We supply lighting for yards, facades and small sports grounds. We need a mains LED floodlight on a tilting bracket that one fitter can mount on a wall or cross-arm. We expect to sell 20,000 a year.

1. It draws 45 to 60 W from a 220 to 240 V earthed supply and survives 10 kV surges.
2. It gives an even beam 45 to 65° wide, without a dark ring.
3. The head is at most 400 mm long, 320 mm wide and 85 mm deep, with all fittings but without the cable. The whole light weighs at most 5 kg.
4. It fits our existing mounting points: one M12 anchor, with an M10 bolt 104 mm to each side of it, all in one line.
5. The head tilts at least 90° either way from in line with the bracket. It can be set within 5° of any wanted angle, and the angle can be read, so that a row of lights can be matched.
6. The aim is freed and locked with one ordinary hand tool.
7. It holds its aim, and nothing yields, under 250 N of wind at the middle of the head, in any position.
8. It meets IP66 and IK08 outdoors. Rain runs off it whether the light faces up or down.
9. It runs all night. In air of 25 °C, the surface beside the LEDs stays below 85 °C.
10. On the wall, at any aim, the fitter can connect a three-core cable of 7 to 11 mm and change the power supply. This must not disturb the seal of the light itself, and no part of the closure may come loose. Opening it must cut live and neutral.

**Design reasoning**

## What the wind and the heat ask for

I design for 310 N of wind, about a quarter above the brief. The middle of the head lies 100 mm ahead of the pivot. I put the 5 kg weight limit (49 N) at the same place:

- Moment at the pivot: 359 N × 0.10 m = 36 N m, or 18 N m a side.
- Moment at the bracket's base, head in line: 359 N × 0.318 m = 114 N m, or 57 N m an arm.

The driver gives 1.4 A at about 35 V, which is 49 W. With 54 W drawn, 5 W stays in the driver. I estimate that 30 W of the 49 W becomes heat at the LEDs.

## Where the driver goes, and three other choices

| Choice | Alternative | Why it loses | Taken |
|---|---|---|---|
| Driver's place | On the back, behind the LEDs | Even laid along the 16 cooling channels (11.8 mm pitch), its 43 mm width would cover about 4 of them and add its heat to theirs | A separate chamber at the tail |
| Holding the aim | Plain friction discs | 0.15 × 5 kN × 23 mm = 17 N m a side, against the 18 N m I design for, and less as paint settles | Face teeth |
| Access | Loose lid | The fitter has a lid and screws to hold on a ladder | Hinged cover with captive screws |
| LED board | Aluminium core | About 10 K cooler by estimate, but I expect 65 °C without it, against a limit of 85 °C | 1 mm FR4 with filled vias under the LEDs |

The tail chamber makes the head long and flat, and it can be opened without touching the glass.

## Teeth that carry the wind

Each boss of the body has 72 radial teeth, so the head locks every 5° and is never more than 2.5° from the wanted angle. A dial over each end of the bracket carries the matching teeth. Two tapered pegs on the dial wedge in reamed holes of the bracket, so the dial cannot turn on it.

An M8 screw at 8 N m pulls 8 / (0.2 × 0.008) = 5 kN. The teeth work at a mean radius of 23 mm, with flanks 34° from the axis. The wind therefore parts them with 18 / 0.023 × tan 34° = 0.53 kN, a tenth of the clamp. I estimate 100 to 115 MPa in dial and boss from the clamp.

The tips clear after 1.15 mm of lift, and the spring washer gives back 0.4 mm first. At 1.25 mm pitch that is 1¼ turns, and I allow two. A spring under each dial lifts it, and the screw then serves as the axle. Twelve marks, 30° apart, are read against a pointer on the boss.

## A bracket that twists at its base

With the head in line, each arm twists the base between the bend and the outer bolt. For 40 × 5 mm strip without help from the wall, that is 57,000 / (0.31 × 40 × 5²) = 184 MPa in shear. S355 yields in shear at 205 MPa. Strip of 4 mm would reach about 290 MPa and fail. Contact with the wall relieves the base. At the outer bolts' 11 mm holes the full twist would give 184 × 40 / 29 = 254 MPa, above yield. How much of it reaches them has to be worked out, or the strip made 6 mm thick.

The bracket weighs 1.08 kg. With 3.55 kg for all else, the light comes to about 4.6 kg.

## Light and its heat

Six lens modules of 2 × 2 cover 24 LEDs. Two strings of twelve share the current, so each LED takes 0.7 A. The board lies on a 0.5 mm heat-conducting pad on a faced floor 4 mm thick. Cooling channels run along the back of that floor, out at the nose and into a gutter at the driver chamber.

The driver sits on a second pad over 13 ribs in the belly.

## Two seals with fixed squeeze

Four nylon buttons press the 4 mm tempered glass onto a 3 mm sponge gasket. Steel sleeves inside the buttons stop on the casting and leave the gasket 2.1 mm, a squeeze of 30 %. They also keep the screws' force out of glass and nylon.

The cover's gasket is pushed onto the chamber wall. It stands 4 mm above the wall and is pressed to 3 mm, or 25 %, when the cover's screw bosses meet the body's. All these screws are outside the seals.

One breather serves both chambers through the lead grommet. Notches in the glass ledge drain the hollow shoulders when the glass faces down. Holes under the cover's edge do so when it faces up.

## Opening it on the wall

The cover swings 95° on two shoulder screws at the tail. Its front screws hang by their waists in tapped holes of the cover. A two-pole knife disconnector has its blades on the cover, so opening breaks live and neutral. The mains terminals ahead of it stay live; a warning label that says so has yet to be added.

The open cover reaches 193 mm from the pivot. The bracket's arms are 220 mm long and hold the inner face of the base at 215 mm, so the cover opens fully at every aim, with 22 mm left for the anchor's nut. With arms of 114 mm and the head 50° off the bracket's line, the wall would stop the cover at about 53°.

With the back square to the wall, 215 − 39 = 176 mm stays free behind the head, and the driver need rise only 48 mm to pass over the back. With the head in line, the cable has about 120 mm between tail and base, where the shorter arms would leave 20 mm.

## Pieces and processes at 20,000 a year

| Piece | Material | Process | What it asks of the shape |
|---|---|---|---|
| Body | A380 aluminium | Die cast with two slides, faced, drilled, tapped, powder coated | Draft, even walls near 3 mm, masked teeth and LED floor |
| Cover | A380 | Die cast, drilled, tapped, powder coated | Open shell, hinge slots in the line of draw |
| Dials | A380 | Die cast, tumbled, thinly coated | Teeth, pocket, pegs and marks along one pull |
| Bracket | S355 steel | Blanked, pierced, bent, reamed, zinc plated, powder coated | One thickness, holes clear of the bends |
| Lens modules | Polycarbonate | Injection moulded | No optic thicker than 5.5 mm |
| Buttons | PA6 | Injection moulded | Even wall |
| Cover gasket, grommet | Silicone | Moulded | Lips that strip from the mould |
| Glass gasket | Silicone sponge | Die cut | Flat, no thin webs |
| Thermal and driver pads | Filled silicone | Die cut | Flat, clear of screws |
| LED board | FR4 | Etched, placed, reflowed | LEDs on one side |
| Dial springs | Stainless wire | Coiled | Clear of solid when seated |

I buy the glass, the 60 W driver, a 10 kV surge protector, the disconnector, terminals, cord clamp, M20 gland, M12 breather, sleeves, washers and screws.

## Order of assembly

1. Fit gland, breather and grommet to the body.
2. Lay in the thermal pad and board, then screw down the lenses.
3. Mount and wire the driver and mains parts.
4. Stick the gasket to the glass, lay it in, and add sleeves, buttons and screws.
5. Push on the cover gasket. Set the cover, with its switch blades, over the lugs, then fit the shoulder screws and tighten the front screws.
6. Slip the bracket over the bosses. Add springs, dials, washers and pivot screws.

## Verdicts against the brief

| Need | Verdict |
|---|---|
| 1 Power, surge | Power met: 54 W. Surge to be tested; the protector is rated 10 kV |
| 2 Beam | To be tested; I expect about 55°. A ray trace has yet to show it even, without a dark ring |
| 3 Size, mass | Met: about 360 mm over the gland, 282 mm over the dials, 73 mm deep; about 4.6 kg |
| 4 Mounting | Met: holes of 13 mm and 11 mm at 104 mm |
| 5 Tilt | Tilt and setting met: at least 140° each way before the nose meets a flat wall, and within 2.5°. Reading missed in part: the marks are 30° apart, so the 5° steps between them are judged by eye; the dial needs finer marks |
| 6 Release | Met: one hex key, two turns of each screw |
| 7 Wind | To be tested; the sums hold at 310 N except at the outer bolt holes of the bracket's base, which are still open |
| 8 IP66, IK08, rain | Rain missed in part: with the nose down, some may stay in the hollows until they have further drains. IP66 and IK08 to be tested |
| 9 Temperature | To be tested; I estimate 65 °C |
| 10 Access | Opening, cable and cut-off met: the cover opens fully at every aim, 22 mm clear of the bracket's base, the gland takes 6 to 12 mm and the switch cuts both poles. Driver change open: its mains leads need a plug at the surge protector, which the model lacks |

## Weak spots, the last to be cured

- **Seals.** With every tolerance against them, I estimate that both squeezes fall to about 10 %. Closer limits on the ledge and bosses, or thicker gaskets, have to be settled before release.
- **Casting.** Fin tips thin to under 2 mm and the rim to about 1.4 mm at the nose notch, while the hinge cheeks and dials are 7 to 9 mm thick. A filling study must show, before the dies are cut, whether they need thicker tips or more coring. 
- **Rain.** With the nose more than 45° down, some water may stay in the hollows. With the glass up it may stay at smaller angles too, as the holes for that aim lie toward the tail. They need further drains where they are then lowest; the places have to be worked out and proved in the rain test.

I have yet to put the added drains, the driver's plug, the finer dial marks and the warning label into the model that follows. They hold up its release, as do the open points on the bracket's base, the seals and the casting.

design.py (build123d, millimetres) builds the pieces and their assembly, and ends with product, the parts list, where each made piece names the folder of its shop programs. Its other words: bodies: what moves as one, the first standing still; joins: how the copies of a body hold; joints: a tree, each at 0 in the pose drawn; after: joints that move first; holds_by: the pair that keeps a setting, or hand, or load; stops: copies that meet at the end of a range; springs: their two ends; cables: drawn only; order: each copy with the way it comes from, and how far; show: about six seconds of the product at work; stands: false if it is held, hung or bolted down; mounted: what a wall, door or bench holds; comes_out: pulls right out; yearly: how many are made in a year; spec: the ratings, loads, sizes and flows of such a product. Part 1 of 2:

FILE: design.py
"""LED floodlight, 54 W, on a tilting U-bracket."""
import math
from functools import cache

from build123d import *

# Head coordinates: x from the nose to the tail, y across, z from the rim toward the back.
HEAD_TILT, BRACKET_TILT = 40, 10  # nose and bracket above the level
PIVOT_X, PIVOT_Z, PIVOT_HEIGHT = 269, 11.5, 68.6
WALL, COVER_WALL, DRAFT = 3, 2.3, 1.5

# Outer shape. PLAN is the control polygon of half the outline; each level stretches it.
LENGTH, HALF = 337, 123.5
PLAN = [(0, 0), (0, 25), (0, 62), (3, 92), (8, 110), (26, 120), (60, 121.5), (150, HALF), (255, HALF), (297, HALF), (323, 116), (335, 97), (LENGTH, 55), (LENGTH, 0)]
LEVELS = [  # control rows of the back: nose x, z; tail x, z; half width; how far the skin faces up there
    (0, 1.5, LENGTH, 21.5, HALF, 0),
    (0.5, 13, 336.5, 33, 123, 5),
    (8, 28, 335.5, 43.5, 122, 25),
    (30, 42, 330, 50.5, 112, 65),
    (90, 47, 305, 53, 78, 88)]
LIP = [(190, 0), (218, -2), (232, -7), (245, -13), (262, -18.5), (277, -19.5), (297, -16.5), (312, -9.5), (326, 1.5), (345, 23)]
BELLY = [(190, 0), (218, 1.5), (232, -2.5), (245, -8.5), (262, -14), (277, -15), (297, -12), (312, -6), (326, 3), (345, 23.5)]
LIP_Y, BELLY_Y = 120, 114
HINGE_X, HINGE_Y, HINGE_Z, HINGE_R = 348.5, 75, 36.5, 7
SEAM_Z, SEAM_RISE, SEAM_GAP = 19, 296, 0.6
SEAM = [(209, 60), (210, 41), (214, 28), (221, 21), (231, SEAM_Z)]
STEP_X, STEP = 243, 0.3  # the flanks stand out a little round the pivots

# Light chamber
GLASS_Z, GLASS_T, GLASS_END, GLASS_PLAY, RIM = 2, 4, 220, 0.7, 2.2
GASKET_T, LAND_Z, LEDGE = 3, 8.1, 3  # the rim's ledge and the chamber's wall squeeze the sponge gasket by 30 %
WEEPS, WEEP_W, WEEP_H = [(6.3, 0), (213, -117.7), (213, 117.7)], 6, 2  # notches in the ledge; they empty the hollow shoulders when the glass faces down
WINDOW = (33, 192, 88.5)  # from x, to x, half width
CHAMBER = (29, 216.5, 92)
FLOOR_Z, PAD_Z = 21, 20
CROSS_RIB, CROSS_RIB_SPANS = (199, 202), [(-78, -20), (20, 93)]  # backs the gasket; the leads pass through its gaps
BUTTONS = [(x, s * y) for x, y in ((30, 101), (196, 103)) for s in (-1, 1)]
BUTTON_D, BUTTON_TOP, BUTTON_H, BUTTON_SINK, STEM_D = 21, 15, 6, 1.55, 10
SLEEVE_D, SLEEVE_L = 8, 10  # steel, from the screw's head to the body: it takes the screw's force and sets the squeeze
ARRAY_X, LED_PITCH, MODULES = 112.5, 29.5, (2, 3)
MODULE_AT = [(ARRAY_X + p.position.X, p.position.Y) for p in GridLocations(2 * LED_PITCH, 2 * LED_PITCH, *MODULES).locations]
LENS_H, LENS_FLANGE, LENS_BASE, LENS_TOP, LENS_WALL, TROUGH = 10.3, 1.5, (24, 25), (18.5, 20), 1.3, 1.3
CUP_R, CUP_H, CUP_BULGE = (3.5, 8.1), LENS_H - TROUGH - LENS_WALL, 0.45  # the cup reflects the LED's side light into a beam of 55 degrees
LED_POCKET_R, LED_POCKET_H = 2.7, 4.7
PEG_D, PEG_AT = 2.4, [(-10, 0), (10, 0)]
BOARD, BOARD_T, THERMAL_T = (52, 182, 89), 1, 0.5
BOARD_Z = PAD_Z - THERMAL_T
SOLDER_PADS = [(176, -82), (176, -69)]
SPARE_BOSSES = [(44, -82), (44, 82)]  # unused bosses on the floor
FIN_PITCH, FIN_ROOT, CHANNELS, FIN_END = 11.8, 3, 16, 200  # the channels run out at the nose and into the gutter round the bay

# Driver chamber
BAY, BAY_R, CURB_T, CURB_Z = (222.5, 325, 101), 34, 2.2, 34
SEAL_W, SEAL_T, SEAL_SKIRT, SEAL_SQUEEZE, SEAL_GRIP = 5, 4, 2.5, 1, 0.5
COVER_SCREWS, COVER_SEAT = [(217.5, -95), (217.5, 95)], 39  # outside the seal; the bosses meet and set its squeeze
CAPTIVE_L, CAPTIVE_THREAD, CAPTIVE_ROOM = 20, 7.5, 8  # the screws hang by their waists in tapped holes of the cover; the body's thread starts so far down
DRIVER, DRIVER_SIZE, DRIVER_PITCH, EAR = (254, 0, 2.5), (43, 144, 32), 153, 3
BED_RIBS, BED_PITCH, BED_PAD_T, BED_SQUEEZE = 13, 11, 1, 0.2  # the driver lies on ribs, on a pad that passes its heat
SURGE, ISOLATOR, BLADES, ISOLATOR_PITCH = (297, -64, 8), (297, -43, 12), (297, -43, 39), 32
TERMINAL, LED_TERMINAL, POLE_PITCH, POLE_H = (290, -3, 6), (284, 52, 6), 8, 6.4
CORD, CORD_PITCH, JAW_H, JAW_GAP = (311, 22, 11), 20, 4.5, 2.5
CORD_H = 2 * JAW_H + JAW_GAP
EARTH, COVER_EARTH = (298, 70, 10), (298, 70, 36)
DRIVER_SEATS, CORD_SEATS = ([(x, y + s * pitch / 2, z) for s in (-1, 1)] for (x, y, z), pitch in ((DRIVER, DRIVER_PITCH), (CORD, CORD_PITCH)))
ISOLATOR_SEATS, BLADE_SEATS, TERMINAL_SEATS = ([(x + s * pitch / 2, y, z) for s in (-1, 1)] for (x, y, z), pitch in ((ISOLATOR, ISOLATOR_PITCH), (BLADES, ISOLATOR_PITCH), (TERMINAL, POLE_PITCH)))
DRAINS, DRAIN_TILT = [(6, 323, 96, 0.8), (3, 332, 55, 8.6)], 33  # diameter and mouth, each side; from the gutter outside the seal
SHOULDER_DRAIN, SHOULDER_TILT = (5, 210.6, 105, 38), 15  # under the cover's edge; empties the hollow shoulders when the glass faces up
PORT_DRAIN = (3, 334, -2, 8.6)  # from the gutter between gland and breather
PORT_TILT, PORT_X, PORT_Z, PORT_HALF, GLAND_Y, BREATHER_Y = 20, 334.5, 10, 41, 22, -22
GLAND_THREAD, BREATHER_THREAD = (20, 15), (12, 9)  # diameter, length
WIRE_AT, WIRE_D, WIRE_TILT = (214.5, 0, 14), 8, 10

# Cover hinges: the inner cheek hooks under a shoulder screw in the lug, and a wave washer keeps the cover where it is put
HOOD_W, LUG_R, LUG_PLAY, WEB_PLAY, COVER_SWING = 24, 4.5, 0.5, 0.3, 95
SHOULDER_D, SHOULDER_L, WAVE_ROOM = 5, 8, 0.7
LUG_W = HOOD_W - 2 * (SHOULDER_L - WAVE_ROOM)

# Tilt lock: the screw, tightened to 8 N m, draws the dial's teeth into those of the boss, which seat on their flanks every 5 degrees
STRIP_W, STRIP_T, STRIP_Y, BEND_R, REACH = 40, 5, 127.5, 8, 220  # the base clears the open cover at every aim
BASE_HOLES = [(0, 13), (-104, 11), (104, 11)]  # for an M12 anchor and two M10 with large washers
DIAL_D, DIAL_Y, TEETH, TOOTH_R = 50, 141, 72, (21.5, 24.8)
TOOTH_H, TOOTH_FLANK = 1.25, [(0.475, 0), (0.125, 1.05)]  # half width in pitches, and height; above the flank the tip is pointed
TOOTH_MESH = 1.35  # from root to root when the flanks touch
TICKS, TICK_R, HEAD_SEAT, POINTER_R = 12, (15.5, 22.5), 11, 1
HUB_D, HUB_Y, PLAY = 20, 126, 0.6  # the dial's hub and pocket guide it on the bracket while the screw is slack
KEYS, KEY_D, KEY_L = [(16, -11), (16, 11)], 6, 3.8  # tapered pegs of the dial wedge in reamed holes of the bracket
KEY_GRIP, KEY_TAPER = 0.1, 20  # larger at the root than their holes, and steep enough to let go
TOOTH_CLEAR, LAND_GAP = 0.5, 0.25  # from the bracket to the boss's teeth, and to its land, so that the teeth seat first
SPRING_D, SPRING_WIRE, SPRING_L = 12.4, 1.3, 8  # lifts the dial out of mesh as the screw is undone
BOSS_Y, SPRING_Y = STRIP_Y - TOOTH_CLEAR - TOOTH_H, HUB_Y - SPRING_L
DIAL_FOOT = BOSS_Y + TOOTH_MESH
DIAL_H, POCKET_H, HUB_L = DIAL_Y - DIAL_FOOT, STRIP_Y + STRIP_T - DIAL_FOOT, DIAL_FOOT - HUB_Y
BACK_OFF = 720  # degrees that a pivot screw is undone to free the teeth

# Tapped holes: thread, mouth, direction, length of thread
PITCH = {2.5: 0.45, 3: 0.5, 4: 0.7, 5: 0.8, 8: 1.25, 12: 1.5, 20: 1.5}
UP, DOWN = (0, 0, 1), (0, 0, -1)
PORT_IN = tuple(Vector(-1, 0, 0).rotate(Axis.Y, PORT_TILT))
WIRE_IN = tuple(Vector(1, 0, 0).rotate(Axis.Y, -WIRE_TILT))
DRAIN_IN = tuple(Vector(UP).rotate(Axis.Y, -DRAIN_TILT))
SHOULDER_IN = tuple(Vector(-1, 0, 0).rotate(Axis.Y, -SHOULDER_TILT))
FRONT_THREADS = [(3, (x, y, PAD_Z), UP, 8) for x, y in MODULE_AT] + [(5, (x, y, LAND_Z), UP, 10) for x, y in BUTTONS]
BAY_THREADS = [(2.5, p, DOWN, 7) for p in TERMINAL_SEATS + [LED_TERMINAL]] + [(3, p, DOWN, 8) for p in ISOLATOR_SEATS + DRIVER_SEATS] + [(3, p, DOWN, 12) for p in CORD_SEATS] + [(4, p, DOWN, 10) for p in (SURGE, EARTH)]
BACK_THREADS = BAY_THREADS + [(5, (x, y, COVER_SEAT - CAPTIVE_ROOM), DOWN, 9.5) for x, y in COVER_SCREWS]
PIVOT_THREADS = [(8, (PIVOT_X, s * SPRING_Y, PIVOT_Z), (0, -s, 0), 14.5) for s in (-1, 1)]
PORTS = [(d, (PORT_X, y, PORT_Z), PORT_IN, 16) for (d, _), y in ((GLAND_THREAD, GLAND_Y), (BREATHER_THREAD, BREATHER_Y))]  # M20 x 1.5 and M12 x 1.5 entries
HINGE_THREADS = [(4, (HINGE_X, s * (HINGE_Y + LUG_W / 2), HINGE_Z), (0, -s, 0), LUG_W + 2) for s in (-1, 1)]  # tapped through from outside
COVER_THREADS = [(3, p, UP, 8) for p in BLADE_SEATS] + [(4, COVER_EARTH, UP, 9)]
CAPTIVE_THREADS = [(5, (x, y, COVER_SEAT), UP, COVER_WALL + 2) for x, y in COVER_SCREWS]
# Plain holes: diameter, mouth, direction, depth
SIDE_DRAINS = [(drain, DRAIN_IN) for drain in DRAINS] + [(SHOULDER_DRAIN, SHOULDER_IN)]
BODY_BORES = [(WIRE_D, WIRE_AT, WIRE_IN, 11), (PORT_DRAIN[0], PORT_DRAIN[1:], PORT_IN, 5)] + [(d, (x, s * y, z), along, 4.5) for (d, x, y, z), along in SIDE_DRAINS for s in (-1, 1)]

SLOPE = math.tan(math.radians(DRAFT))
FOOT = (Align.CENTER, Align.CENTER, Align.MIN)
HANG = (Align.CENTER, Align.CENTER, Align.MAX)


def outline(nose_x, nose_z, tail_x, tail_z, half):
    """The head's outline on the plane through a nose point and a tail point."""
    knots = [0] * 3 + list(range(len(PLAN) - 2)) + [len(PLAN) - 3] * 3
    with BuildLine() as line:
        for side in (-1, 1):
            BSpline([(nose_x + (tail_x - nose_x) * x / LENGTH, side * half * y / HALF, nose_z + (tail_z - nose_z) * x / LENGTH) for x, y in PLAN], knots, 3)
    return line.wire()


def level(inset, z):
    return outline(inset, z, LENGTH - inset, z, HALF - inset)


def parting_z(x):
    nose_x, nose_z, tail_x, tail_z = LEVELS[0][:4]
    return nose_z + (tail_z - nose_z) * x / tail_x


def seam_z(x):
    """Behind the pivots the seam rises toward the hinge's axis."""
    return SEAM_Z + (HINGE_Z - SEAM_Z) * (x - SEAM_RISE) / (HINGE_X - SEAM_RISE)


@cache
def dome(wall=0):
    """The back of the head above its widest line, or the room inside a wall."""
    rows = []
    for nose_x, nose_z, tail_x, tail_z, half, facing in LEVELS:
        inset, drop = wall * math.cos(math.radians(facing)), wall * math.sin(math.radians(facing))
        rows.append((nose_x + inset, nose_z - drop, tail_x - inset, tail_z - drop, half - inset))
    if wall:
        rows[0] = (wall - 0.4, -8, LENGTH - wall + 0.2, 13, HALF - wall + 0.2)
    blends = [[math.comb(4, i) * (k / 12) ** i * (1 - k / 12) ** (4 - i) for i in range(5)] for k in range(13)]
    return Solid.make_loft([outline(*(math.sumprod(blend, column) for column in zip(*rows))) for blend in blends])


def flank(low, high, inset=0, short=0):
    """The drafted side wall between two heights, counted from the widest line."""
    rows = [(inset - h * SLOPE, parting_z(0) + h, LENGTH - short - inset + h * SLOPE, parting_z(LENGTH) + h, HALF - inset + h * SLOPE) for h in (low, high)]
    return Solid.make_loft([outline(*row) for row in rows], ruled=True)


def below(curve, y=0, lift=0):
    """Side view of all that lies under a curve of the underside."""
    points = [(x, z + lift) for x, z in curve]
    with BuildSketch(Plane.XZ.offset(-y)) as side:
        with BuildLine():
            Spline(points, tangents=[(1, 0), (0.65, 0.76)])
            Polyline(points[-1], (points[-1][0], -60), (-10, -60), (-10, lift), points[0])
        make_face()
    return side.sketch.face()


def behind_seam(shift=0):
    """The cover's share of the head."""
    curve = [(x + shift, z + shift) for x, z in SEAM]
    with BuildPart() as share:
        with BuildSketch(Plane.XZ):
            with BuildLine():
                Spline(curve, tangents=[(0.04, -1), (1, 0)])
                Polyline(curve[-1], (SEAM_RISE, SEAM_Z + shift), (SEAM_RISE + 90, seam_z(SEAM_RISE + 90) + shift), (SEAM_RISE + 90, curve[0][1]), curve[0])
            make_face()
        extrude(amount=HALF + 20, both=True)
    return share.part


def block(size, radius, z0, z1, grow=0, taper=DRAFT):
    """A round-cornered block that narrows from z0 to z1; a negative taper widens it."""
    x0, x1, half = size
    with BuildPart() as solid:
        for z, out in ((z0, grow), (z1, grow - abs(z1 - z0) * math.tan(math.radians(taper)))):
            with BuildSketch(Plane.XY.offset(z)), Locations(((x0 + x1) / 2, 0)):
                RectangleRounded(x1 - x0 + 2 * out, 2 * (half + out), radius + out)
        loft(ruled=True)
    return solid.part


def post(seat, d, length, slope=SLOPE):
    """A boss that widens from its seat; a negative length runs down."""
    return Solid.make_cone(d / 2, d / 2 + abs(length) * slope, abs(length), Plane(seat, z_dir=(0, 0, length)))


def drill_size(d, length):
    """Diameter and full depth of the hole under a thread."""
    return round(d - PITCH[d], 1), length + 2.5 * PITCH[d]


def tapped(d, at, along, length):
    core, depth = drill_size(d, length)
    with BuildPart() as hole:
        with BuildSketch(Plane.XZ):
            Polygon((0, -1), (d / 2, -1), (d / 2, length), (core / 2, length), (core / 2, depth), (0, depth + 0.3 * core), align=None)
        revolve(axis=Axis.Z)
    return Plane(at, z_dir=along) * hole.part


def bore(d, at, along, depth):
    return Solid.make_cylinder(d / 2, depth + 1, Plane(at, z_dir=along).offset(-1))


@cache
def teeth():
    """A ring of radial face teeth standing on z = 0."""
    pitches = [(r, 2 * math.pi * r / TEETH) for r in TOOTH_R]
    with BuildPart() as tooth:
        for r, p in pitches:
            with BuildSketch(Plane.YZ.offset(r)):
                Polygon(*[(w * p, z) for w, z in TOOTH_FLANK], (0, TOOTH_H), *[(-w * p, z) for w, z in TOOTH_FLANK[::-1]], align=None)
        loft(ruled=True)
    return [Rot(0, 0, 360 * k / TEETH) * tooth.part for k in range(TEETH)]


def pivot_plane(side, y):
    return Plane((PIVOT_X, side * y, PIVOT_Z), x_dir=(1, 0, 0), z_dir=(0, side, 0))


def port_plane(y=0):
    return Plane((PORT_X, y, PORT_Z), x_dir=(0, 1, 0), z_dir=-Vector(PORT_IN))


def knuckle_draft(y, width):
    """A bar along x whose sides draw both ways from the hinge's height."""
    with BuildPart() as bar:
        with BuildSketch(Plane.YZ.offset(LENGTH - 12)), Locations((y, HINGE_Z)):
            Polygon(*[(s * (width / 2 - abs(z) * SLOPE), s * z) for s in (1, -1) for z in (-30, 0, 30)], align=None)
        extrude(amount=40)
    return bar.part


def light_room():
    """What the die takes out from the glass side: the LED chamber and the hollow shoulders."""
    with BuildPart() as room:
        add(dome(WALL))
        add(Solid.make_loft([glass_outline(LEDGE, LAND_Z - 1), glass_outline(LEDGE + 1.5, 60)], ruled=True), mode=Mode.INTERSECT)
        add(block((-9, CHAMBER[1], HALF + 9), 5, LAND_Z - 2, 60), mode=Mode.INTERSECT)
        add(behind_seam(-WALL), mode=Mode.SUBTRACT)
        sealing = (CHAMBER[0], CHAMBER[1] + 30, CHAMBER[2])
        add(block(sealing, 6, LAND_Z, 60, WALL, -DRAFT) - block(sealing, 6, LAND_Z, 60), mode=Mode.SUBTRACT)
        add(block((-20, sealing[1], CHAMBER[2] + WALL), 2, FLOOR_Z, 60, 1, -DRAFT), mode=Mode.SUBTRACT)
        add([Pos(0, (a + b) / 2) * block((*CROSS_RIB, (b - a) / 2), 1, LAND_Z, FLOOR_Z + 1, taper=-DRAFT) for a, b in CROSS_RIB_SPANS], mode=Mode.SUBTRACT)
        add(block(BOARD, 12, PAD_Z, FLOOR_Z + 1, taper=-10), mode=Mode.SUBTRACT)
        add([post((x, y, LAND_Z), 9.2, 50, 0.015) for x, y in BUTTONS] + [post((*at, PAD_Z - 1), 5, 3) for at in SPARE_BOSSES] + [post((*at, 16), 9.2, 14) for at in COVER_SCREWS], mode=Mode.SUBTRACT)
        with BuildSketch(Plane(WIRE_AT, x_dir=(0, 1, 0), z_dir=WIRE_IN)):  # seat of the grommet
            Polygon((-14, -9), (14, -9), (20, 14), (-20, 14), align=None)
        extrude(amount=16, mode=Mode.SUBTRACT)
    return room.part


def fin_channels():
    with BuildPart() as channels:
        channel = block((-10, BAY[0] + 4, (FIN_PITCH - FIN_ROOT) / 2), 3, FLOOR_Z + WALL, 60, taper=-DRAFT)
        with GridLocations(0, FIN_PITCH, 1, CHANNELS):
            add(channel.fillet(1.5, channel.edges().group_by(Axis.Z)[0]))
        add(block((FIN_END, BAY[0] + 9, (CHANNELS - 1) * FIN_PITCH / 2), 1, FLOOR_Z + WALL, 60, taper=-DRAFT))  # the gutter across their ends
        add([post((x, y, 33), 7.5, -12) for x, y in MODULE_AT], mode=Mode.SUBTRACT)
    return channels.part


def driver_room():
    """What the die takes out from the back: the sealed bay and the gutter round it."""
    with BuildPart() as room:
        add(Solid.make_loft([level(WALL + 1.7, -20), level(WALL + 0.2, CURB_Z + 1)], ruled=True))
        add(block((GLASS_END + 4.5, LENGTH + 9, HALF + 9), 5, -20, 60, taper=-DRAFT), mode=Mode.INTERSECT)
        add(block(BAY, BAY_R, CURB_Z + 2, -21, CURB_T - 2 * SLOPE, -DRAFT), mode=Mode.SUBTRACT)
        add(block((GLASS_END, GLASS_END + 12, 87), 1, CURB_Z + 2, -21, taper=-DRAFT), mode=Mode.SUBTRACT)
        with Locations((0, -HINGE_Y), (0, HINGE_Y)):  # ribs that tie the hinge lugs to the bay's wall
            add(block((BAY[1], HINGE_X, 1), 0.5, CURB_Z + 2, -21, taper=-DRAFT), mode=Mode.SUBTRACT)
        for plane, r in ((Plane.XZ.shift_origin((PIVOT_X, 0, PIVOT_Z)), 8), (port_plane(GLAND_Y), 13), (port_plane(BREATHER_Y), 9)):
            with BuildSketch(plane):  # bridges that carry the threads
                Circle(r)
                Polygon((-r, 0), (-r - 1, -35), (r + 1, -35), (r, 0), align=None)
            extrude(amount=HALF if r == 8 else 20, both=True, mode=Mode.SUBTRACT)
        add(block(BAY, BAY_R, CURB_Z + 1, -20, SLOPE))
        add([post(at, 2 * d + 0.5, -35) for d, at, *_ in BAY_THREADS] + [post(Vector(SURGE) - (0, 19), 6, -35)], mode=Mode.SUBTRACT)
        with Locations((0, 1.5 - BAY[2]), (0, BAY[2] - 1.5)):  # close the ends of the pivot threads
            add(block((PIVOT_X - 6, PIVOT_X + 6, 3), 2, PIVOT_Z + 6, -21, taper=-DRAFT), mode=Mode.SUBTRACT)
        with GridLocations(0, BED_PITCH, 1, BED_RIBS):
            add(block((DRIVER[0] - DRIVER_SIZE[0] / 2, DRIVER[0] + DRIVER_SIZE[0] / 2, 1.25), 1, DRIVER[2] - BED_PAD_T + BED_SQUEEZE, -21, taper=-DRAFT), mode=Mode.SUBTRACT)
        extrude(below(BELLY, lift=WALL), amount=HALF, both=True, mode=Mode.SUBTRACT)
    return room.part


def pivot_boss():
    """The bracket's inner face lies on z = 0."""
    root = BOSS_Y - STRIP_Y
    with BuildPart() as boss:
        with BuildSketch(Plane.XZ):
            Polygon((0, -8.2), (DIAL_D / 2 + 0.3, -6.4), (DIAL_D / 2, root), (19.5, root), (19, -LAND_GAP), (0, -LAND_GAP), align=None)
        revolve(axis=Axis.Z)
        with Locations((0, 0, root)):
            add(teeth())
    return boss.part


def hinge_lug(y):
    with BuildPart() as lug:
        with BuildSketch(Plane.XZ.offset(-y)):
            with Locations((HINGE_X, HINGE_Z)):
                Circle(LUG_R)
            stop = Vector(HINGE_X, HINGE_Z) + Vector(0, HINGE_R + 0.5).rotate(Axis.Z, -COVER_SWING)
            Polygon((LENGTH - 3.5, 14), (stop.X - 1, 31), (stop.X, stop.Y), (HINGE_X, HINGE_Z), (LENGTH - 3.5, seam_z(LENGTH - 3.5)), align=None)
        extrude(amount=LUG_W, both=True)
        add(knuckle_draft(y, LUG_W), mode=Mode.INTERSECT)
    return lug.part

def slide_core(side):
    """Room for the hub and the spring, and a slot under them that lightens the bridge and lets the gutter's water through it."""
    with BuildPart() as core:
        for d, y in ((HUB_D + 1.5, HUB_Y - PLAY), (SPRING_D + 0.6, SPRING_Y)):
            with BuildSketch(pivot_plane(side, y)):
                Circle(d / 2)
            extrude(amount=STRIP_Y - y + 1, taper=-2)
        with BuildSketch(pivot_plane(side, STRIP_Y + 1)), Locations((0, side * 14.5)):
            SlotOverall(22, 10)
        extrude(amount=-23, taper=2)
    return core.part

@cache
def body_casting():
    with BuildPart() as body:
        add([dome(), flank(-45, 0)])
        split(bisect_by=Plane.YZ.offset(STEP_X + 1), keep=Keep.BOTTOM)
        add(flank(-45, 20, -STEP, 1.2).split(Plane.YZ.offset(STEP_X), Keep.TOP))
        with BuildSketch(port_plane()), Locations((0, 6)):  # pad for gland and breather
            RectangleRounded(2 * PORT_HALF, 40, 9)
        extrude(amount=-22, taper=-3)
        split(bisect_by=Plane((LENGTH + 3, 0, HINGE_Z), z_dir=(1, 0, -SLOPE)), keep=Keep.BOTTOM)
        add(behind_seam(), mode=Mode.SUBTRACT)
        underside = [below(LIP, -HALF - 9), below(LIP, -LIP_Y), below(BELLY, -BELLY_Y), below(BELLY, BELLY_Y), below(LIP, LIP_Y), below(LIP, HALF + 9)]
        add(Solid.make_loft([face.outer_wire() for face in underside], ruled=True), mode=Mode.SUBTRACT)
        with BuildSketch(port_plane()), Locations((0, -2)):  # the pad's chin
            RectangleRounded(2 * PORT_HALF - 1, 24, 9)
        extrude(amount=17, dir=(-1, 0, 0))
        with Locations(port_plane()):  # one flat seat for the seals of gland and breather
            Box(3 * PORT_HALF, 16, 3, align=FOOT, mode=Mode.SUBTRACT)
        add(fin_channels(), mode=Mode.SUBTRACT)
        add(block(BAY, BAY_R, CURB_Z, SEAM_Z - 2, CURB_T, -DRAFT))
        add([post((x, y, COVER_SEAT), 9.6, -22) for x, y in COVER_SCREWS])
        add([post((x, y, COVER_SEAT - CAPTIVE_ROOM), 6, CAPTIVE_ROOM + 1) for x, y in COVER_SCREWS], mode=Mode.SUBTRACT)
        add(driver_room(), mode=Mode.SUBTRACT)
        add(glass_room(), mode=Mode.SUBTRACT)
        add(light_room(), mode=Mode.SUBTRACT)
        add([pivot_plane(s, STRIP_Y) * pivot_boss() for s in (-1, 1)] + [hinge_lug(s * HINGE_Y) for s in (-1, 1)])
        for side in (-1, 1):
            add(Pos(0, side * (BAY[2] + 11.5)) * block((PIVOT_X - 2, PIVOT_X + 2, 10), 0.5, CURB_Z - 4, SEAM_Z - 2, taper=-DRAFT))  # a rib behind the boss
            add(Solid.make_cone(POINTER_R, POINTER_R + 0.2, 5, pivot_plane(side, BOSS_Y - 0.2).reverse()).translate((0, 0, -DIAL_D / 2)))  # the pointer that the dial is read against
        add([slide_core(s) for s in (-1, 1)], mode=Mode.SUBTRACT)
    return body.part


def glass_outline(inset, z):
    return outline(RIM + 1 + inset, z, LENGTH, z, HALF - RIM - 0.4 - inset)


def glass_room():
    with BuildPart() as recess:
        add(Solid.make_loft([glass_outline(-0.3, -5), glass_outline(0, LAND_Z)], ruled=True))
        split(bisect_by=Plane((GLASS_END + GLASS_PLAY, 0, LAND_Z), z_dir=(1, 0, SLOPE)), keep=Keep.BOTTOM)
        with BuildSketch(Plane.XY.offset(LAND_Z)), Locations(*WEEPS):
            RectangleRounded(WEEP_W, WEEP_W, 1)
        extrude(amount=WEEP_H, taper=3)
    return recess.part


def make_body():
    with BuildPart() as body:
        add(body_casting())
        add([tapped(*thread) for thread in FRONT_THREADS + BACK_THREADS + PIVOT_THREADS] + [bore(*hole) for hole in PORTS + HINGE_THREADS + BODY_BORES], mode=Mode.SUBTRACT)
    return body.part


def hinge_slot(side):
    """Seat of the shoulder screw in the inner cheek, cast open toward the back."""
    r = SHOULDER_D / 2 + 0.15
    with BuildPart() as slot:
        with BuildSketch(Plane.XZ.offset(-side * (HINGE_Y - LUG_W / 2))), Locations((HINGE_X, HINGE_Z)):
            Circle(r)
            Polygon((-r, 0), (r, 0), (r + 2, 50), (-r - 2, 50), align=None)
        extrude(amount=SHOULDER_L + 3, dir=(0, -side, 0))
    return slot.part


def hinge_hood(side):
    y, half = side * HINGE_Y, LUG_W / 2 + LUG_PLAY
    with BuildPart() as hood:
        with BuildSketch(Plane.XZ.offset(-y)):
            with Locations((HINGE_X, HINGE_Z)):
                Circle(HINGE_R)
            root = [(x, seam_z(x) + SEAM_GAP) for x in (LENGTH - 9, LENGTH + 1)]
            Polygon(*root, (LENGTH + 4, HINGE_Z - HINGE_R), (HINGE_X, HINGE_Z - HINGE_R), (HINGE_X, HINGE_Z + HINGE_R), (LENGTH - 9, HINGE_Z + HINGE_R), align=None)
        extrude(amount=HOOD_W, both=True)
        add(knuckle_draft(y, HOOD_W), mode=Mode.INTERSECT)
        with BuildSketch(Plane.YZ.offset(LENGTH)), Locations((y, HINGE_Z + LUG_R + WEB_PLAY)):  # room for the lug, under a web that keeps the cover on its screws
            Polygon((-half + 0.15, 0), (-half - 0.25, -15), (half + 0.25, -15), (half - 0.15, 0), align=None)
        extrude(amount=25, mode=Mode.SUBTRACT)
        with Locations((HINGE_X, y, HINGE_Z)):
            Box(15, 2 * half, 20, align=(Align.MIN, Align.CENTER, Align.CENTER), mode=Mode.SUBTRACT)
        add(hinge_slot(side), mode=Mode.SUBTRACT)
    return hood.part


def cover_room():
    with BuildPart() as room:
        add(dome(COVER_WALL))
        rib_z = CURB_Z + SEAL_T - SEAL_SQUEEZE
        add(block(BAY, BAY_R, rib_z, 60, CURB_T + 0.3, -DRAFT) - block(BAY, BAY_R, rib_z, 60, -0.3), mode=Mode.SUBTRACT)
        add([post(at, 2 * d + 1, 20) for d, at, *_ in COVER_THREADS] + [post((x, y, COVER_SEAT), 13.5, 15) for x, y in COVER_SCREWS], mode=Mode.SUBTRACT)
    return room.part


@cache
def cover_casting():
    with BuildPart() as cover:
        add(dome())
        for side in (-1, 1):  # brows over the pivot bosses
            add(Solid.make_cylinder(DIAL_D / 2 + 3.2, 12, pivot_plane(side, HALF - 11)))
        add(behind_seam(SEAM_GAP), mode=Mode.INTERSECT)
        add([hinge_hood(s) for s in (-1, 1)])
        add(cover_room(), mode=Mode.SUBTRACT)
        add([Solid.make_cylinder(DIAL_D / 2 + 1.2, 20, pivot_plane(s, HALF - 12)) for s in (-1, 1)], mode=Mode.SUBTRACT)
        add([post((x, y, COVER_SEAT + COVER_WALL), 9.5, 15) for x, y in COVER_SCREWS], mode=Mode.SUBTRACT)
    return cover.part


def make_cover():
    with BuildPart() as cover:
        add(cover_casting())
        add([tapped(*thread) for thread in COVER_THREADS] + [bore(*hole) for hole in CAPTIVE_THREADS], mode=Mode.SUBTRACT)
    return cover.part


def make_dial():
    """Teeth on z = 0, marks on top; the bracket leaves toward +x."""
    with BuildPart() as dial:
        Cone(DIAL_D / 2, DIAL_D / 2 - 0.7, DIAL_H, align=FOOT)
        fillet(dial.edges().sort_by(Axis.Z)[-1], 0.8)
        ring_of_teeth = [Rot(180, 0, 180 / TEETH) * tooth for tooth in teeth()]
        add([tooth for tooth in ring_of_teeth if tooth.center().X < 11.5])  # none across the pocket's mouth
        with BuildSketch(Plane.XY.offset(POCKET_H)):  # pocket for the bracket's end
            with Locations((DIAL_D / 2, 0)):
                SlotCenterToCenter(DIAL_D, STRIP_W + PLAY)
        extrude(amount=-POCKET_H - 2, taper=-DRAFT, mode=Mode.SUBTRACT)
        with Locations((0, 0, -HUB_L)):
            Cone(HUB_D / 2 - 0.2, HUB_D / 2, POCKET_H + HUB_L, align=FOOT)
        with BuildSketch(Plane.XY.offset(POCKET_H)), Locations(*KEYS):
            Circle((KEY_D + KEY_GRIP) / 2)
        extrude(amount=-KEY_L, taper=KEY_TAPER)
        with BuildSketch(Plane.XY.offset(POCKET_H)), PolarLocations(15.5, 5, 120, 120, endpoint=True):  # cored between the ribs that carry the clamp
            Circle(3)
        extrude(amount=DIAL_H - POCKET_H - WALL, taper=4, mode=Mode.SUBTRACT)
        with BuildSketch(Plane.XZ):  # the screw's seat
            Polygon((0, -HUB_L), (4.55, -HUB_L), (4.25, DIAL_H - HEAD_SEAT), (6.8, DIAL_H - HEAD_SEAT), (7.2, DIAL_H), (0, DIAL_H), align=None)
        revolve(axis=Axis.Z, mode=Mode.SUBTRACT)
        with BuildSketch(Plane.XY.offset(DIAL_H)), PolarLocations(sum(TICK_R) / 2, TICKS):
            SlotOverall(TICK_R[1] - TICK_R[0], 1.4)
        extrude(amount=-0.5, taper=15, mode=Mode.SUBTRACT)
    return dial.part


def make_bracket():
    """The pivot axis is y; the base lies at x = REACH."""
    with BuildPart() as bracket:
        with BuildSketch():
            for grow, mode in ((STRIP_T, Mode.ADD), (0, Mode.SUBTRACT)):
                RectangleRounded(2 * (REACH - STRIP_T + grow), 2 * (STRIP_Y + grow), BEND_R + grow, mode=mode)
        extrude(amount=STRIP_W / 2, both=True)
        with BuildSketch(Plane.XZ):
            with Locations((REACH, 0)):
                SlotCenterToCenter(2 * REACH, STRIP_W)
            Circle((HUB_D + PLAY) / 2, mode=Mode.SUBTRACT)
            with Locations(*KEYS):
                Circle(KEY_D / 2, mode=Mode.SUBTRACT)
        extrude(amount=DIAL_Y, both=True, mode=Mode.INTERSECT)
        for y, d in BASE_HOLES:
            with Locations(Location((REACH, y, 0), (0, 90, 0))):
                Hole(d / 2, STRIP_T + 1)
    return bracket.part


def make_dial_spring():
    return make_ring(SPRING_D - 2 * SPRING_WIRE, SPRING_D, SPRING_L)


def pane(thickness, window=False):
    with BuildPart() as sheet:
        with BuildSketch():
            add(Face(glass_outline(GLASS_PLAY, 0)))
            split(bisect_by=Plane.YZ.offset(GLASS_END), keep=Keep.BOTTOM)
            with Locations(*BUTTONS):
                Circle(STEM_D / 2 + 0.5, mode=Mode.SUBTRACT)
            if window:
                with Locations(((WINDOW[0] + WINDOW[1]) / 2, 0)):
                    RectangleRounded(WINDOW[1] - WINDOW[0], 2 * WINDOW[2], 1.5, mode=Mode.SUBTRACT)
        extrude(amount=thickness, dir=UP)
    return sheet.part


def make_glass():
    return pane(GLASS_T)


def make_glass_gasket():
    """Stuck to the glass. Its outer edge lies on the rim's ledge, its inner edge seals the LED chamber."""
    return pane(GASKET_T, window=True)


def make_cover_gasket():
    """A channel that is pushed onto the wall of the bay."""
    x0, x1, half = BAY
    with BuildPart() as gasket:
        for width, height, mode in ((SEAL_W, SEAL_SKIRT + SEAL_T, Mode.ADD), (CURB_T - SEAL_GRIP, SEAL_SKIRT, Mode.SUBTRACT)):
            with BuildSketch(Plane.XY.offset(-SEAL_SKIRT)), Locations(((x0 + x1) / 2, 0)):
                for out, side in (((CURB_T + width) / 2, Mode.ADD), ((CURB_T - width) / 2, Mode.SUBTRACT)):
                    RectangleRounded(x1 - x0 + 2 * out, 2 * (half + out), BAY_R + out, mode=side)
            extrude(amount=height, mode=mode)
    return gasket.part


def make_button():
    """Bears on the glass at z = 0; its stem keeps the sleeve off the glass."""
    stem, bore_r = GLASS_T - 0.2, SLEEVE_D / 2 + 0.1
    with BuildPart() as button:
        with BuildSketch(Plane.XZ):
            section = Polygon((5.6, BUTTON_H), (BUTTON_TOP / 2, BUTTON_H), (BUTTON_D / 2 - 0.1, 1), (BUTTON_D / 2, 0), (8, 0), (6.9, 2.4), (5.4, 2.4), (STEM_D / 2 + 0.1, 0), (STEM_D / 2 + 0.05, -stem), (bore_r + 0.05, -stem), (bore_r - 0.05, BUTTON_H - BUTTON_SINK), align=None)
            fillet(section.vertices().filter_by_position(Axis.Y, 2, 2.5), 0.7)
        revolve(axis=Axis.Z)
        fillet(button.faces().sort_by(Axis.Z)[-1].outer_wire().edges(), 1)
    return button.part


def make_lens():
    """2 x 2 lenses on one flange, which lies on the board at z = 0."""
    with BuildPart() as cell:
        for z, size, r in ((LENS_FLANGE, LENS_BASE, 2.5), (LENS_H, LENS_TOP, 1.5)):
            with BuildSketch(Plane.XY.offset(z)):
                RectangleRounded(*size, r)
        loft(ruled=True)
        with BuildSketch(Plane.XY.offset(LENS_H)):  # a trough, in which the dome stands
            RectangleRounded(LENS_TOP[0] - 3, LENS_TOP[1] - 5, 3)
        extrude(amount=-TROUGH, taper=25, mode=Mode.SUBTRACT)
        with BuildSketch(Plane.XZ):
            with BuildLine():
                rim = Polyline((0, LENS_H - 0.1), (0, LENS_H - TROUGH - 0.2), (6, LENS_H - TROUGH - 0.2))
                TangentArc(rim @ 0, rim @ 1, tangent=(1, 0))
            make_face()
        revolve(axis=Axis.Z)
    with BuildPart() as hollow:  # air round the cup and the LED
        with BuildSketch():
            RectangleRounded(LENS_BASE[0] - 2 * LENS_WALL, LENS_BASE[1] - 2 * LENS_WALL, 3)
        extrude(amount=CUP_H, taper=14.5)
        with BuildSketch(Plane.XZ):
            with BuildLine():
                mirror_face = SagittaArc((CUP_R[0], 0), (CUP_R[1], CUP_H), -CUP_BULGE)
                Polyline(mirror_face @ 1, (0, CUP_H), (0, LED_POCKET_H), (LED_POCKET_R - 0.2, LED_POCKET_H), (LED_POCKET_R, 0), mirror_face @ 0)
            make_face()
        revolve(axis=Axis.Z, mode=Mode.SUBTRACT)
    with BuildPart() as lens:
        with BuildSketch():
            RectangleRounded(2 * LED_PITCH - 0.8, 2 * LED_PITCH - 0.8, 2)
            Circle(1.7, mode=Mode.SUBTRACT)
        extrude(amount=LENS_FLANGE)
        with GridLocations(LED_PITCH, LED_PITCH, 2, 2):
            add(cell.part)
        fillet([edge for wire in lens.faces().filter_by_position(Axis.Z, LENS_FLANGE, LENS_FLANGE)[0].inner_wires().sort_by(SortBy.LENGTH)[1:] for edge in wire.edges()], 0.5)
        with GridLocations(LED_PITCH, LED_PITCH, 2, 2):
            add(hollow.part, mode=Mode.SUBTRACT)
        with Locations(*PEG_AT):
            Cylinder(PEG_D / 2, BOARD_T - 0.1, align=HANG)
    return lens.part


def panel(thickness, pegs):
    """Outline of the board, seen from the LEDs' side, about the middle of the array."""
    with BuildPart() as sheet:
        with BuildSketch():
            with Locations(((BOARD[0] + BOARD[1]) / 2 - ARRAY_X, 0)):
                RectangleRounded(BOARD[1] - BOARD[0], 2 * BOARD[2], 2 if pegs else 12)
            with GridLocations(2 * LED_PITCH, 2 * LED_PITCH, *MODULES):
                Circle(1.7 if pegs else 2.5, mode=Mode.SUBTRACT)
                if pegs:
                    with Locations(*PEG_AT):
                        Circle(PEG_D / 2 + 0.1, mode=Mode.SUBTRACT)
        extrude(amount=thickness)
    return sheet.part


def make_board():
    return panel(BOARD_T, True)


def make_thermal_pad():
    return panel(THERMAL_T, False)


def make_driver_pad():
    with BuildPart() as pad:
        with BuildSketch():
            RectangleRounded(DRIVER_SIZE[0], DRIVER_PITCH + 14, 6)
            with GridLocations(0, DRIVER_PITCH, 1, 2):  # over the driver's two bosses
                Circle(3.5, mode=Mode.SUBTRACT)
        extrude(amount=BED_PAD_T)
    return pad.part


def make_grommet():
    """Guards the LED leads between the chambers, and lets air through so that one breather serves both."""
    stem, wall = WIRE_D / 2 + 0.25, 9.4
    with BuildPart() as grommet:
        with BuildSketch(Plane.XZ):
            Polygon((2.5, 1.5), (5.1, 1.5), (5.1, 0), (stem, 0), (stem, -wall), (stem + 0.6, -wall), (stem - 0.6, -wall - 2), (2.5, -wall - 2), align=None)
        revolve(axis=Axis.Z)
    return grommet.part


# Bought parts
LUG_T, TOOTHED_T, WAVE_T, SPRING_T, SAFETY_T = 0.75, 0.8, 0.5, 1.6, 0.8


def make_screw(d, length, head_d, head_h, kind):
    with BuildPart() as screw:
        Cylinder(d / 2, length, align=HANG)
        if kind == "countersunk":
            Cone(d / 2, head_d / 2, head_h, align=HANG)
        else:
            Cylinder(head_d / 2, head_h, align=FOOT)
            fillet(screw.edges().sort_by(Axis.Z)[-1], head_h * (0.5 if kind == "pan" else 0.1))
        with BuildSketch(screw.faces().sort_by(Axis.Z)[-1]):
            if kind == "pan":
                Rectangle(d, d / 4)
                Rectangle(d / 4, d)
            else:
                RegularPolygon(d * (0.3 if kind == "countersunk" else 0.38), 6, major_radius=False)
        extrude(amount=-0.55 * head_h, mode=Mode.SUBTRACT)
    return screw.part


def make_ring(bore, outside, thickness):
    with BuildPart() as ring:
        Cylinder(outside / 2, thickness, align=FOOT)
        Hole(bore / 2)
    return ring.part


def make_captive_screw():
    with BuildPart() as screw:
        add(make_screw(5, CAPTIVE_L, 8.5, 5, "cap"))
        with Locations((0, 0, CAPTIVE_THREAD - CAPTIVE_L)):
            add(make_ring(3.9, 6, CAPTIVE_L - CAPTIVE_THREAD), mode=Mode.SUBTRACT)
    return screw.part


def make_hinge_screw():
    """The shoulder seats on z = 0."""
    with BuildPart() as screw:
        with Locations((0, 0, SHOULDER_L)):
            add(make_screw(4, SHOULDER_L + 8, 9, 4, "cap"))
        Cylinder(SHOULDER_D / 2, SHOULDER_L, align=FOOT)
    return screw.part


def make_sleeve():
    with BuildPart() as sleeve:
        add(make_ring(5.3, SLEEVE_D, SLEEVE_L))
        chamfer(sleeve.faces().sort_by(Axis.Z)[-1].inner_wires()[0].edges(), 0.85)
    return sleeve.part


def make_gland():
    with BuildPart() as gland:
        Cylinder(GLAND_THREAD[0] / 2, GLAND_THREAD[1], align=HANG)
        Cylinder(11.2, 24.5, align=FOOT)
        fillet(gland.edges().sort_by(Axis.Z)[-1], 4)
        for z, height in ((0, 6), (8, 12.5)):
            with BuildSketch(Plane.XY.offset(z)):
                RegularPolygon(12, 6, major_radius=False)
                Circle(13.2, mode=Mode.INTERSECT)
            extrude(amount=height)
        Hole(4.5)
    return gland.part


def make_breather():
    with BuildPart() as breather:
        Cylinder(BREATHER_THREAD[0] / 2, BREATHER_THREAD[1], align=HANG)
        Cylinder(7.5, 5, align=FOOT)
        for z, height in ((0, 4), (4.7, 3.8)):
            with BuildSketch(Plane.XY.offset(z)):
                RegularPolygon(8.5, 6, major_radius=False)
                Circle(9.4, mode=Mode.INTERSECT)
            extrude(amount=height)
    return breather.part


def make_driver():
    with BuildPart() as driver:
        Box(*DRIVER_SIZE, align=FOOT)
        fillet(driver.edges().filter_by(Axis.Z), 2)
        with BuildSketch():
            RectangleRounded(26, 162, 3)
            with GridLocations(0, DRIVER_PITCH + 10, 1, 2):
                SlotCenterToCenter(10, 4, rotation=90, mode=Mode.SUBTRACT)
        extrude(amount=EAR)
    return driver.part


def make_unit(size, ears, hole, centre=(0, 0)):
    """A potted unit with ears for screws."""
    with BuildPart() as unit:
        with Locations(centre):
            Box(*size, align=FOOT)
        fillet(unit.edges().filter_by(Axis.Z), 2)
        with BuildSketch():
            with Locations(centre, *ears):
                Circle(hole + 0.5)
            make_hull()
            with Locations(*ears):
                Circle(hole / 2, mode=Mode.SUBTRACT)
        extrude(amount=EAR)
    return unit.part


ISOLATOR_EARS = [(-ISOLATOR_PITCH / 2, 0), (ISOLATOR_PITCH / 2, 0)]


def make_isolator_socket():
    with BuildPart() as socket:
        add(make_unit((24, 14, 18), ISOLATOR_EARS, 3.4))
        with Locations((0, -3.5, 8), (0, 3.5, 8)):
            Box(18, 1.3, 10, align=FOOT, mode=Mode.SUBTRACT)
        with BuildSketch(Plane.YZ), Locations((-3.5, 18), (3.5, 18)):  # funnels that lead the blades in
            Polygon((-2.5, 0), (0, -4.5), (2.5, 0), align=None)
        extrude(amount=9, both=True, mode=Mode.SUBTRACT)
    return socket.part


def make_isolator_blades():
    with BuildPart() as bridge:
        add(make_unit((24, 14, 8), ISOLATOR_EARS, 3.4))
        with Locations((0, -3.5), (0, 3.5)):
            Box(7, 1.2, 18, align=FOOT)
        chamfer(bridge.edges().filter_by(Axis.X).group_by(Axis.Z)[-1], 0.45)
    return bridge.part

def make_terminal_strip(poles):
    with BuildPart() as strip:
        Box(poles * POLE_PITCH - 3, 5.1, 2.5, align=FOOT)
        with GridLocations(POLE_PITCH, 0, poles, 1):
            Box(POLE_PITCH - 1, 16.5, POLE_H, align=FOOT)
            with Locations((0, -4.2), (0, 4.2)):
                Cylinder(3.05, 13, align=FOOT)
            with Locations((0, -4.2, 13), (0, 4.2, 13)):
                Hole(2.25, 1.5)
            with Locations((0, 0, 3.4)):
                Cylinder(1.4, 17, rotation=(90, 0, 0), mode=Mode.SUBTRACT)
        with GridLocations(POLE_PITCH, 0, poles - 1, 1):
            Hole(1.35)
    return strip.part


def make_cord_jaw():
    """Saddle and bar are alike."""
    with BuildPart() as clamp:
        Box(8, CORD_PITCH + 8, JAW_H, align=FOOT)
        with BuildSketch(Plane.YZ), Locations((0, JAW_H)):
            SlotOverall(13, 4)
        extrude(amount=4, both=True, mode=Mode.SUBTRACT)
        with GridLocations(0, CORD_PITCH, 1, 2):
            Hole(1.7)
    return clamp.part


def make_ring_terminal():
    with BuildPart() as lug:
        add(make_ring(4.3, 8, LUG_T))
        with Locations((0, -5.5)):
            Box(2.8, 4, LUG_T, align=FOOT)
        with Locations((0, -12, 1.65)):
            Cylinder(2.15, 10, rotation=(90, 0, 0))
    return lug.part


HEAD = Pos(0, 0, PIVOT_HEIGHT) * Rot(0, HEAD_TILT, 0) * Pos(-PIVOT_X, 0, -PIVOT_Z)
BRACKET = Pos(0, 0, PIVOT_HEIGHT) * Rot(0, -BRACKET_TILT, 0)
FLIP, TURN = Rot(180, 0, 0), Rot(0, 0, 180)


def on(seat, lift=0):
    """A place in the head, facing the back."""
    return HEAD * Pos(seat) * Pos(0, 0, lift)


def under(seat, drop=0):
    """A place in the head, facing the glass side."""
    return on(seat, -drop) * FLIP


def axle(side, y):
    return BRACKET * Pos(0, side * y, 0) * Rot(-90 * side, 0, 0)


if __name__ == "__main__":
    dial, button, lens, lug = make_dial(), make_button(), make_lens(), make_ring_terminal()
    pivot_screw, cover_screw, clamp_screw = make_screw(8, 25, 13, 8, "cap"), make_captive_screw(), make_screw(5, 20, 11.2, 3.1, "countersunk")
    m25, m3, m3_long, m4 = make_screw(2.5, 12, 5, 2.1, "pan"), make_screw(3, 10, 5.6, 2.4, "pan"), make_screw(3, 20, 5.6, 2.4, "pan"), make_screw(4, 10, 8, 3.1, "pan")
    safety_washer, spring_washer, wave_washer, toothed_washer = make_ring(8.4, 13, SAFETY_T), make_ring(5.1, 8.8, SPRING_T), make_ring(3.2, 7, WAVE_T), make_ring(4.3, 8, TOOTHED_T)
    spring, sleeve, jaw, hinge_screw, hinge_washer = make_dial_spring(), make_sleeve(), make_cord_jaw(), make_hinge_screw(), make_ring(5.3, 10, WAVE_T)
    lug_faces = [on((HINGE_X, s * (HINGE_Y - LUG_W / 2), HINGE_Z)) * Rot(90 * s, 0, 0) for s in (-1, 1)]
    lens_seats = [under((x, y, BOARD_Z), BOARD_T + LENS_FLANGE) for x, y in MODULE_AT]
    driver_seats = [on(p, EAR) for p in DRIVER_SEATS]
    earth_tops = [on(EARTH, TOOTHED_T + 2 * LUG_T), under(COVER_EARTH, TOOTHED_T + LUG_T)]
    assembly = Compound(children=[
        BRACKET * make_bracket(),  # Bracket-1
        HEAD * make_body(),  # Body-1
        HEAD * make_cover(),  # Cover-1
        *[axle(s, SPRING_Y) * spring for s in (-1, 1)],  # Dial spring
        *[axle(s, DIAL_FOOT) * dial for s in (-1, 1)],  # Dial
        *[axle(s, DIAL_Y - HEAD_SEAT) * safety_washer for s in (-1, 1)],  # Safety washer
        *[axle(s, DIAL_Y - HEAD_SEAT + SAFETY_T) * pivot_screw for s in (-1, 1)],  # Pivot screw
        on((0, 0, GLASS_Z)) * make_glass(),  # Glass-1
        on((0, 0, GLASS_Z + GLASS_T)) * make_glass_gasket(),  # Glass gasket-1
        *[under((x, y, LAND_Z)) * sleeve for x, y in BUTTONS],  # Button sleeve
        *[under((x, y, GLASS_Z)) * button for x, y in BUTTONS],  # Button
        *[under((x, y, GLASS_Z), BUTTON_H) * clamp_screw for x, y in BUTTONS],  # Clamp screw
        under((ARRAY_X, 0, PAD_Z)) * make_thermal_pad(),  # Thermal pad-1
        under((ARRAY_X, 0, BOARD_Z)) * make_board(),  # LED board-1
        *[under((x, y, BOARD_Z), BOARD_T) * lens for x, y in MODULE_AT],  # Lens
        *[seat * wave_washer for seat in lens_seats + driver_seats],  # Wave washer
        *[seat * Pos(0, 0, WAVE_T) * m3 for seat in lens_seats],  # Lens screw
        HEAD * Plane(WIRE_AT, x_dir=(0, 1, 0), z_dir=-Vector(WIRE_IN)).location * make_grommet(),  # Grommet-1
        HEAD * port_plane(GLAND_Y).location * make_gland(),  # Cable gland-1
        HEAD * port_plane(BREATHER_Y).location * make_breather(),  # Breather-1
        on((0, 0, CURB_Z)) * make_cover_gasket(),  # Cover gasket-1
        *[face * Pos(0, 0, SHOULDER_L - WAVE_ROOM) * hinge_washer for face in lug_faces],  # Hinge washer
        *[face * hinge_screw for face in lug_faces],  # Hinge pin
        *[on((x, y, COVER_SEAT), COVER_WALL) * spring_washer for x, y in COVER_SCREWS],  # Spring washer
        *[on((x, y, COVER_SEAT), COVER_WALL + SPRING_T) * cover_screw for x, y in COVER_SCREWS],  # Cover screw
        on(DRIVER, -BED_PAD_T) * make_driver_pad(),  # Driver pad-1
        on(DRIVER) * make_driver(),  # LED driver-1
        on(SURGE) * make_unit((36, 20, 30), [(0, 0)], 4.5, (0, -15)),  # Surge protector-1
        on(ISOLATOR) * make_isolator_socket(),  # Isolator socket-1
        under(BLADES) * make_isolator_blades(),  # Isolator blades-1
        on(TERMINAL) * make_terminal_strip(3),  # Terminal strip-1
        on(LED_TERMINAL) * make_terminal_strip(2),  # LED terminal-1
        on(CORD) * jaw,  # Cord clamp-1
        on(CORD, CORD_H) * FLIP * jaw,  # Cord clamp-2
        *[place * toothed_washer for place in (on(EARTH), under(COVER_EARTH), *earth_tops)],  # Toothed washer
        *[place * lug for place in (on(EARTH, TOOTHED_T), under(COVER_EARTH, TOOTHED_T) * TURN, on(EARTH, TOOTHED_T + LUG_T) * TURN)],  # Earth lug
        *[top * Pos(0, 0, TOOTHED_T) * m4 for top in earth_tops],  # Earth screw
        *[seat * Pos(0, 0, WAVE_T) * m3 for seat in driver_seats],  # Driver screw
        on(SURGE, EAR) * m4,  # Surge screw-1
        *[on(p, CORD_H) * m3_long for p in CORD_SEATS],  # Cord screw
        *[place * m3 for place in (*[on(p, EAR) for p in ISOLATOR_SEATS], *[under(p, EAR) for p in BLADE_SEATS])],  # Isolator screw
        *[on(p, POLE_H) * m25 for p in TERMINAL_SEATS + [LED_TERMINAL]],  # Terminal screw
    ])


def point(*p):
    return list((HEAD * Pos(*p)).position)


def way(*v):
    return list(Vector(*v).rotate(Axis.Y, HEAD_TILT))


def wire(d, colour, *path):
    """A lead through points of the head; those marked "cover" move with the cover."""
    path = [tuple(p) for p in path]
    spots = [Vector(p[:3]) for p in path]
    runs = [(spots[min(k + 1, len(spots) - 1)] - spots[max(k - 1, 0)]).normalized() for k in range(len(spots))]
    return {"d": d, "finish": colour + " plastic", "through": [[p[3] if p[3:] else "head", point(*s), way(*r)] for p, s, r in zip(path, spots, runs)]}


def pole(k, y):
    """A point on the axis of the live, neutral or earth terminal."""
    return Vector(TERMINAL) + ((k - 1) * POLE_PITCH, y, 3.4)


def led_pole(side, y):
    """A point on the axis of the plus or minus terminal."""
    return Vector(LED_TERMINAL) + (side * POLE_PITCH / 2, y, 3.4)


def copies(name, count):
    return [f"{name}-{k + 1}" for k in range(count)]


def put(names, direction, travel):
    return {"put": names, "from": way(*direction), "travel": travel}


def made(folder, material, finish):
    return {"folder": folder, "material": material, "finish": finish}


def stainless(name):
    return {"bought": name, "material": "stainless steel 304", "finish": "stainless steel"}


def unit(name, material, finish, grams, *stubs, plain=0):
    male = [{"male": True, "d": d, "pitch": PITCH[d], "from": [0, 0, -plain], "to": [0, 0, -length]} for d, length in stubs]
    return {"bought": name, "material": material, "finish": finish, "grams": grams, "threads": male}


def threads(holes):
    return [{"male": False, "d": d, "pitch": PITCH[d], "from": list(at), "to": list(Vector(at) + Vector(along) * length)} for d, at, along, length in holes]


GREY = "#8f9092 paint"
PIVOT = [0, 0, PIVOT_HEIGHT]
IN_LINE = -HEAD_TILT - BRACKET_TILT
TILT_RANGE = [IN_LINE - 171.6, IN_LINE + 166.5]  # until the head meets the base of the bracket
SIDES = [(1, -1), (2, 1)]
LIFT = BACK_OFF / 360 * PITCH[8]
FREED = {"screw 1": BACK_OFF, "screw 2": BACK_OFF, "dial 1": LIFT, "dial 2": LIFT}
PIVOT_OUT, COVER_OUT = 11 * 360, 10.5 * 360  # degrees until the screws are off the body's threads
CORD_Z = CORD[2] + CORD_H / 2
POLARITY = [("red", 1), ("black", -1)]
SHEATH_END = (CORD[0] - 8, GLAND_Y, CORD_Z)
COVER_PARTS = ["Isolator blades-1", "Isolator screw-3", "Isolator screw-4", "Toothed washer-2", "Toothed washer-4", "Earth lug-2", "Earth screw-2"]
HEAD_COUNTS = {"Body": 1, "Glass": 1, "Glass gasket": 1, "Button sleeve": 4, "Button": 4, "Clamp screw": 4, "Thermal pad": 1, "LED board": 1, "Lens": 6, "Wave washer": 8, "Lens screw": 6, "Grommet": 1,
               "Cable gland": 1, "Breather": 1, "Cover gasket": 1, "Hinge washer": 2, "Hinge pin": 2, "Driver pad": 1, "LED driver": 1, "Surge protector": 1, "Isolator socket": 1, "Terminal strip": 1,
               "LED terminal": 1, "Cord clamp": 2, "Dial spring": 2, "Toothed washer": 4, "Earth lug": 3, "Earth screw": 2, "Driver screw": 2, "Surge screw": 1, "Cord screw": 2, "Isolator screw": 4, "Terminal screw": 3}

product = {
    "name": "LED floodlight",
    "yearly": 20000,
    "pieces": {
        "Body": made("body", "aluminium A380", GREY) | {"threads": threads(FRONT_THREADS + BACK_THREADS + PIVOT_THREADS + PORTS + HINGE_THREADS)},
        "Cover": made("cover", "aluminium A380", GREY) | {"threads": threads(COVER_THREADS + CAPTIVE_THREADS)},
        "Dial": made("dial", "aluminium A380", GREY),
        "Dial spring": made("dial_spring", "stainless steel 304", "stainless steel"),
        "Bracket": made("bracket", "structural steel S355", GREY),
        "Button": made("button", "PA6", "black plastic"),
        "Lens": made("lens", "PC", "clear"),
        "LED board": made("board", "FR4", "white"),
        "Thermal pad": made("thermal_pad", "silicone", "light grey rubber"),  # filled to conduct heat, 2 W/m K
        "Driver pad": made("driver_pad", "silicone", "light grey rubber"),  # of the same filled grade
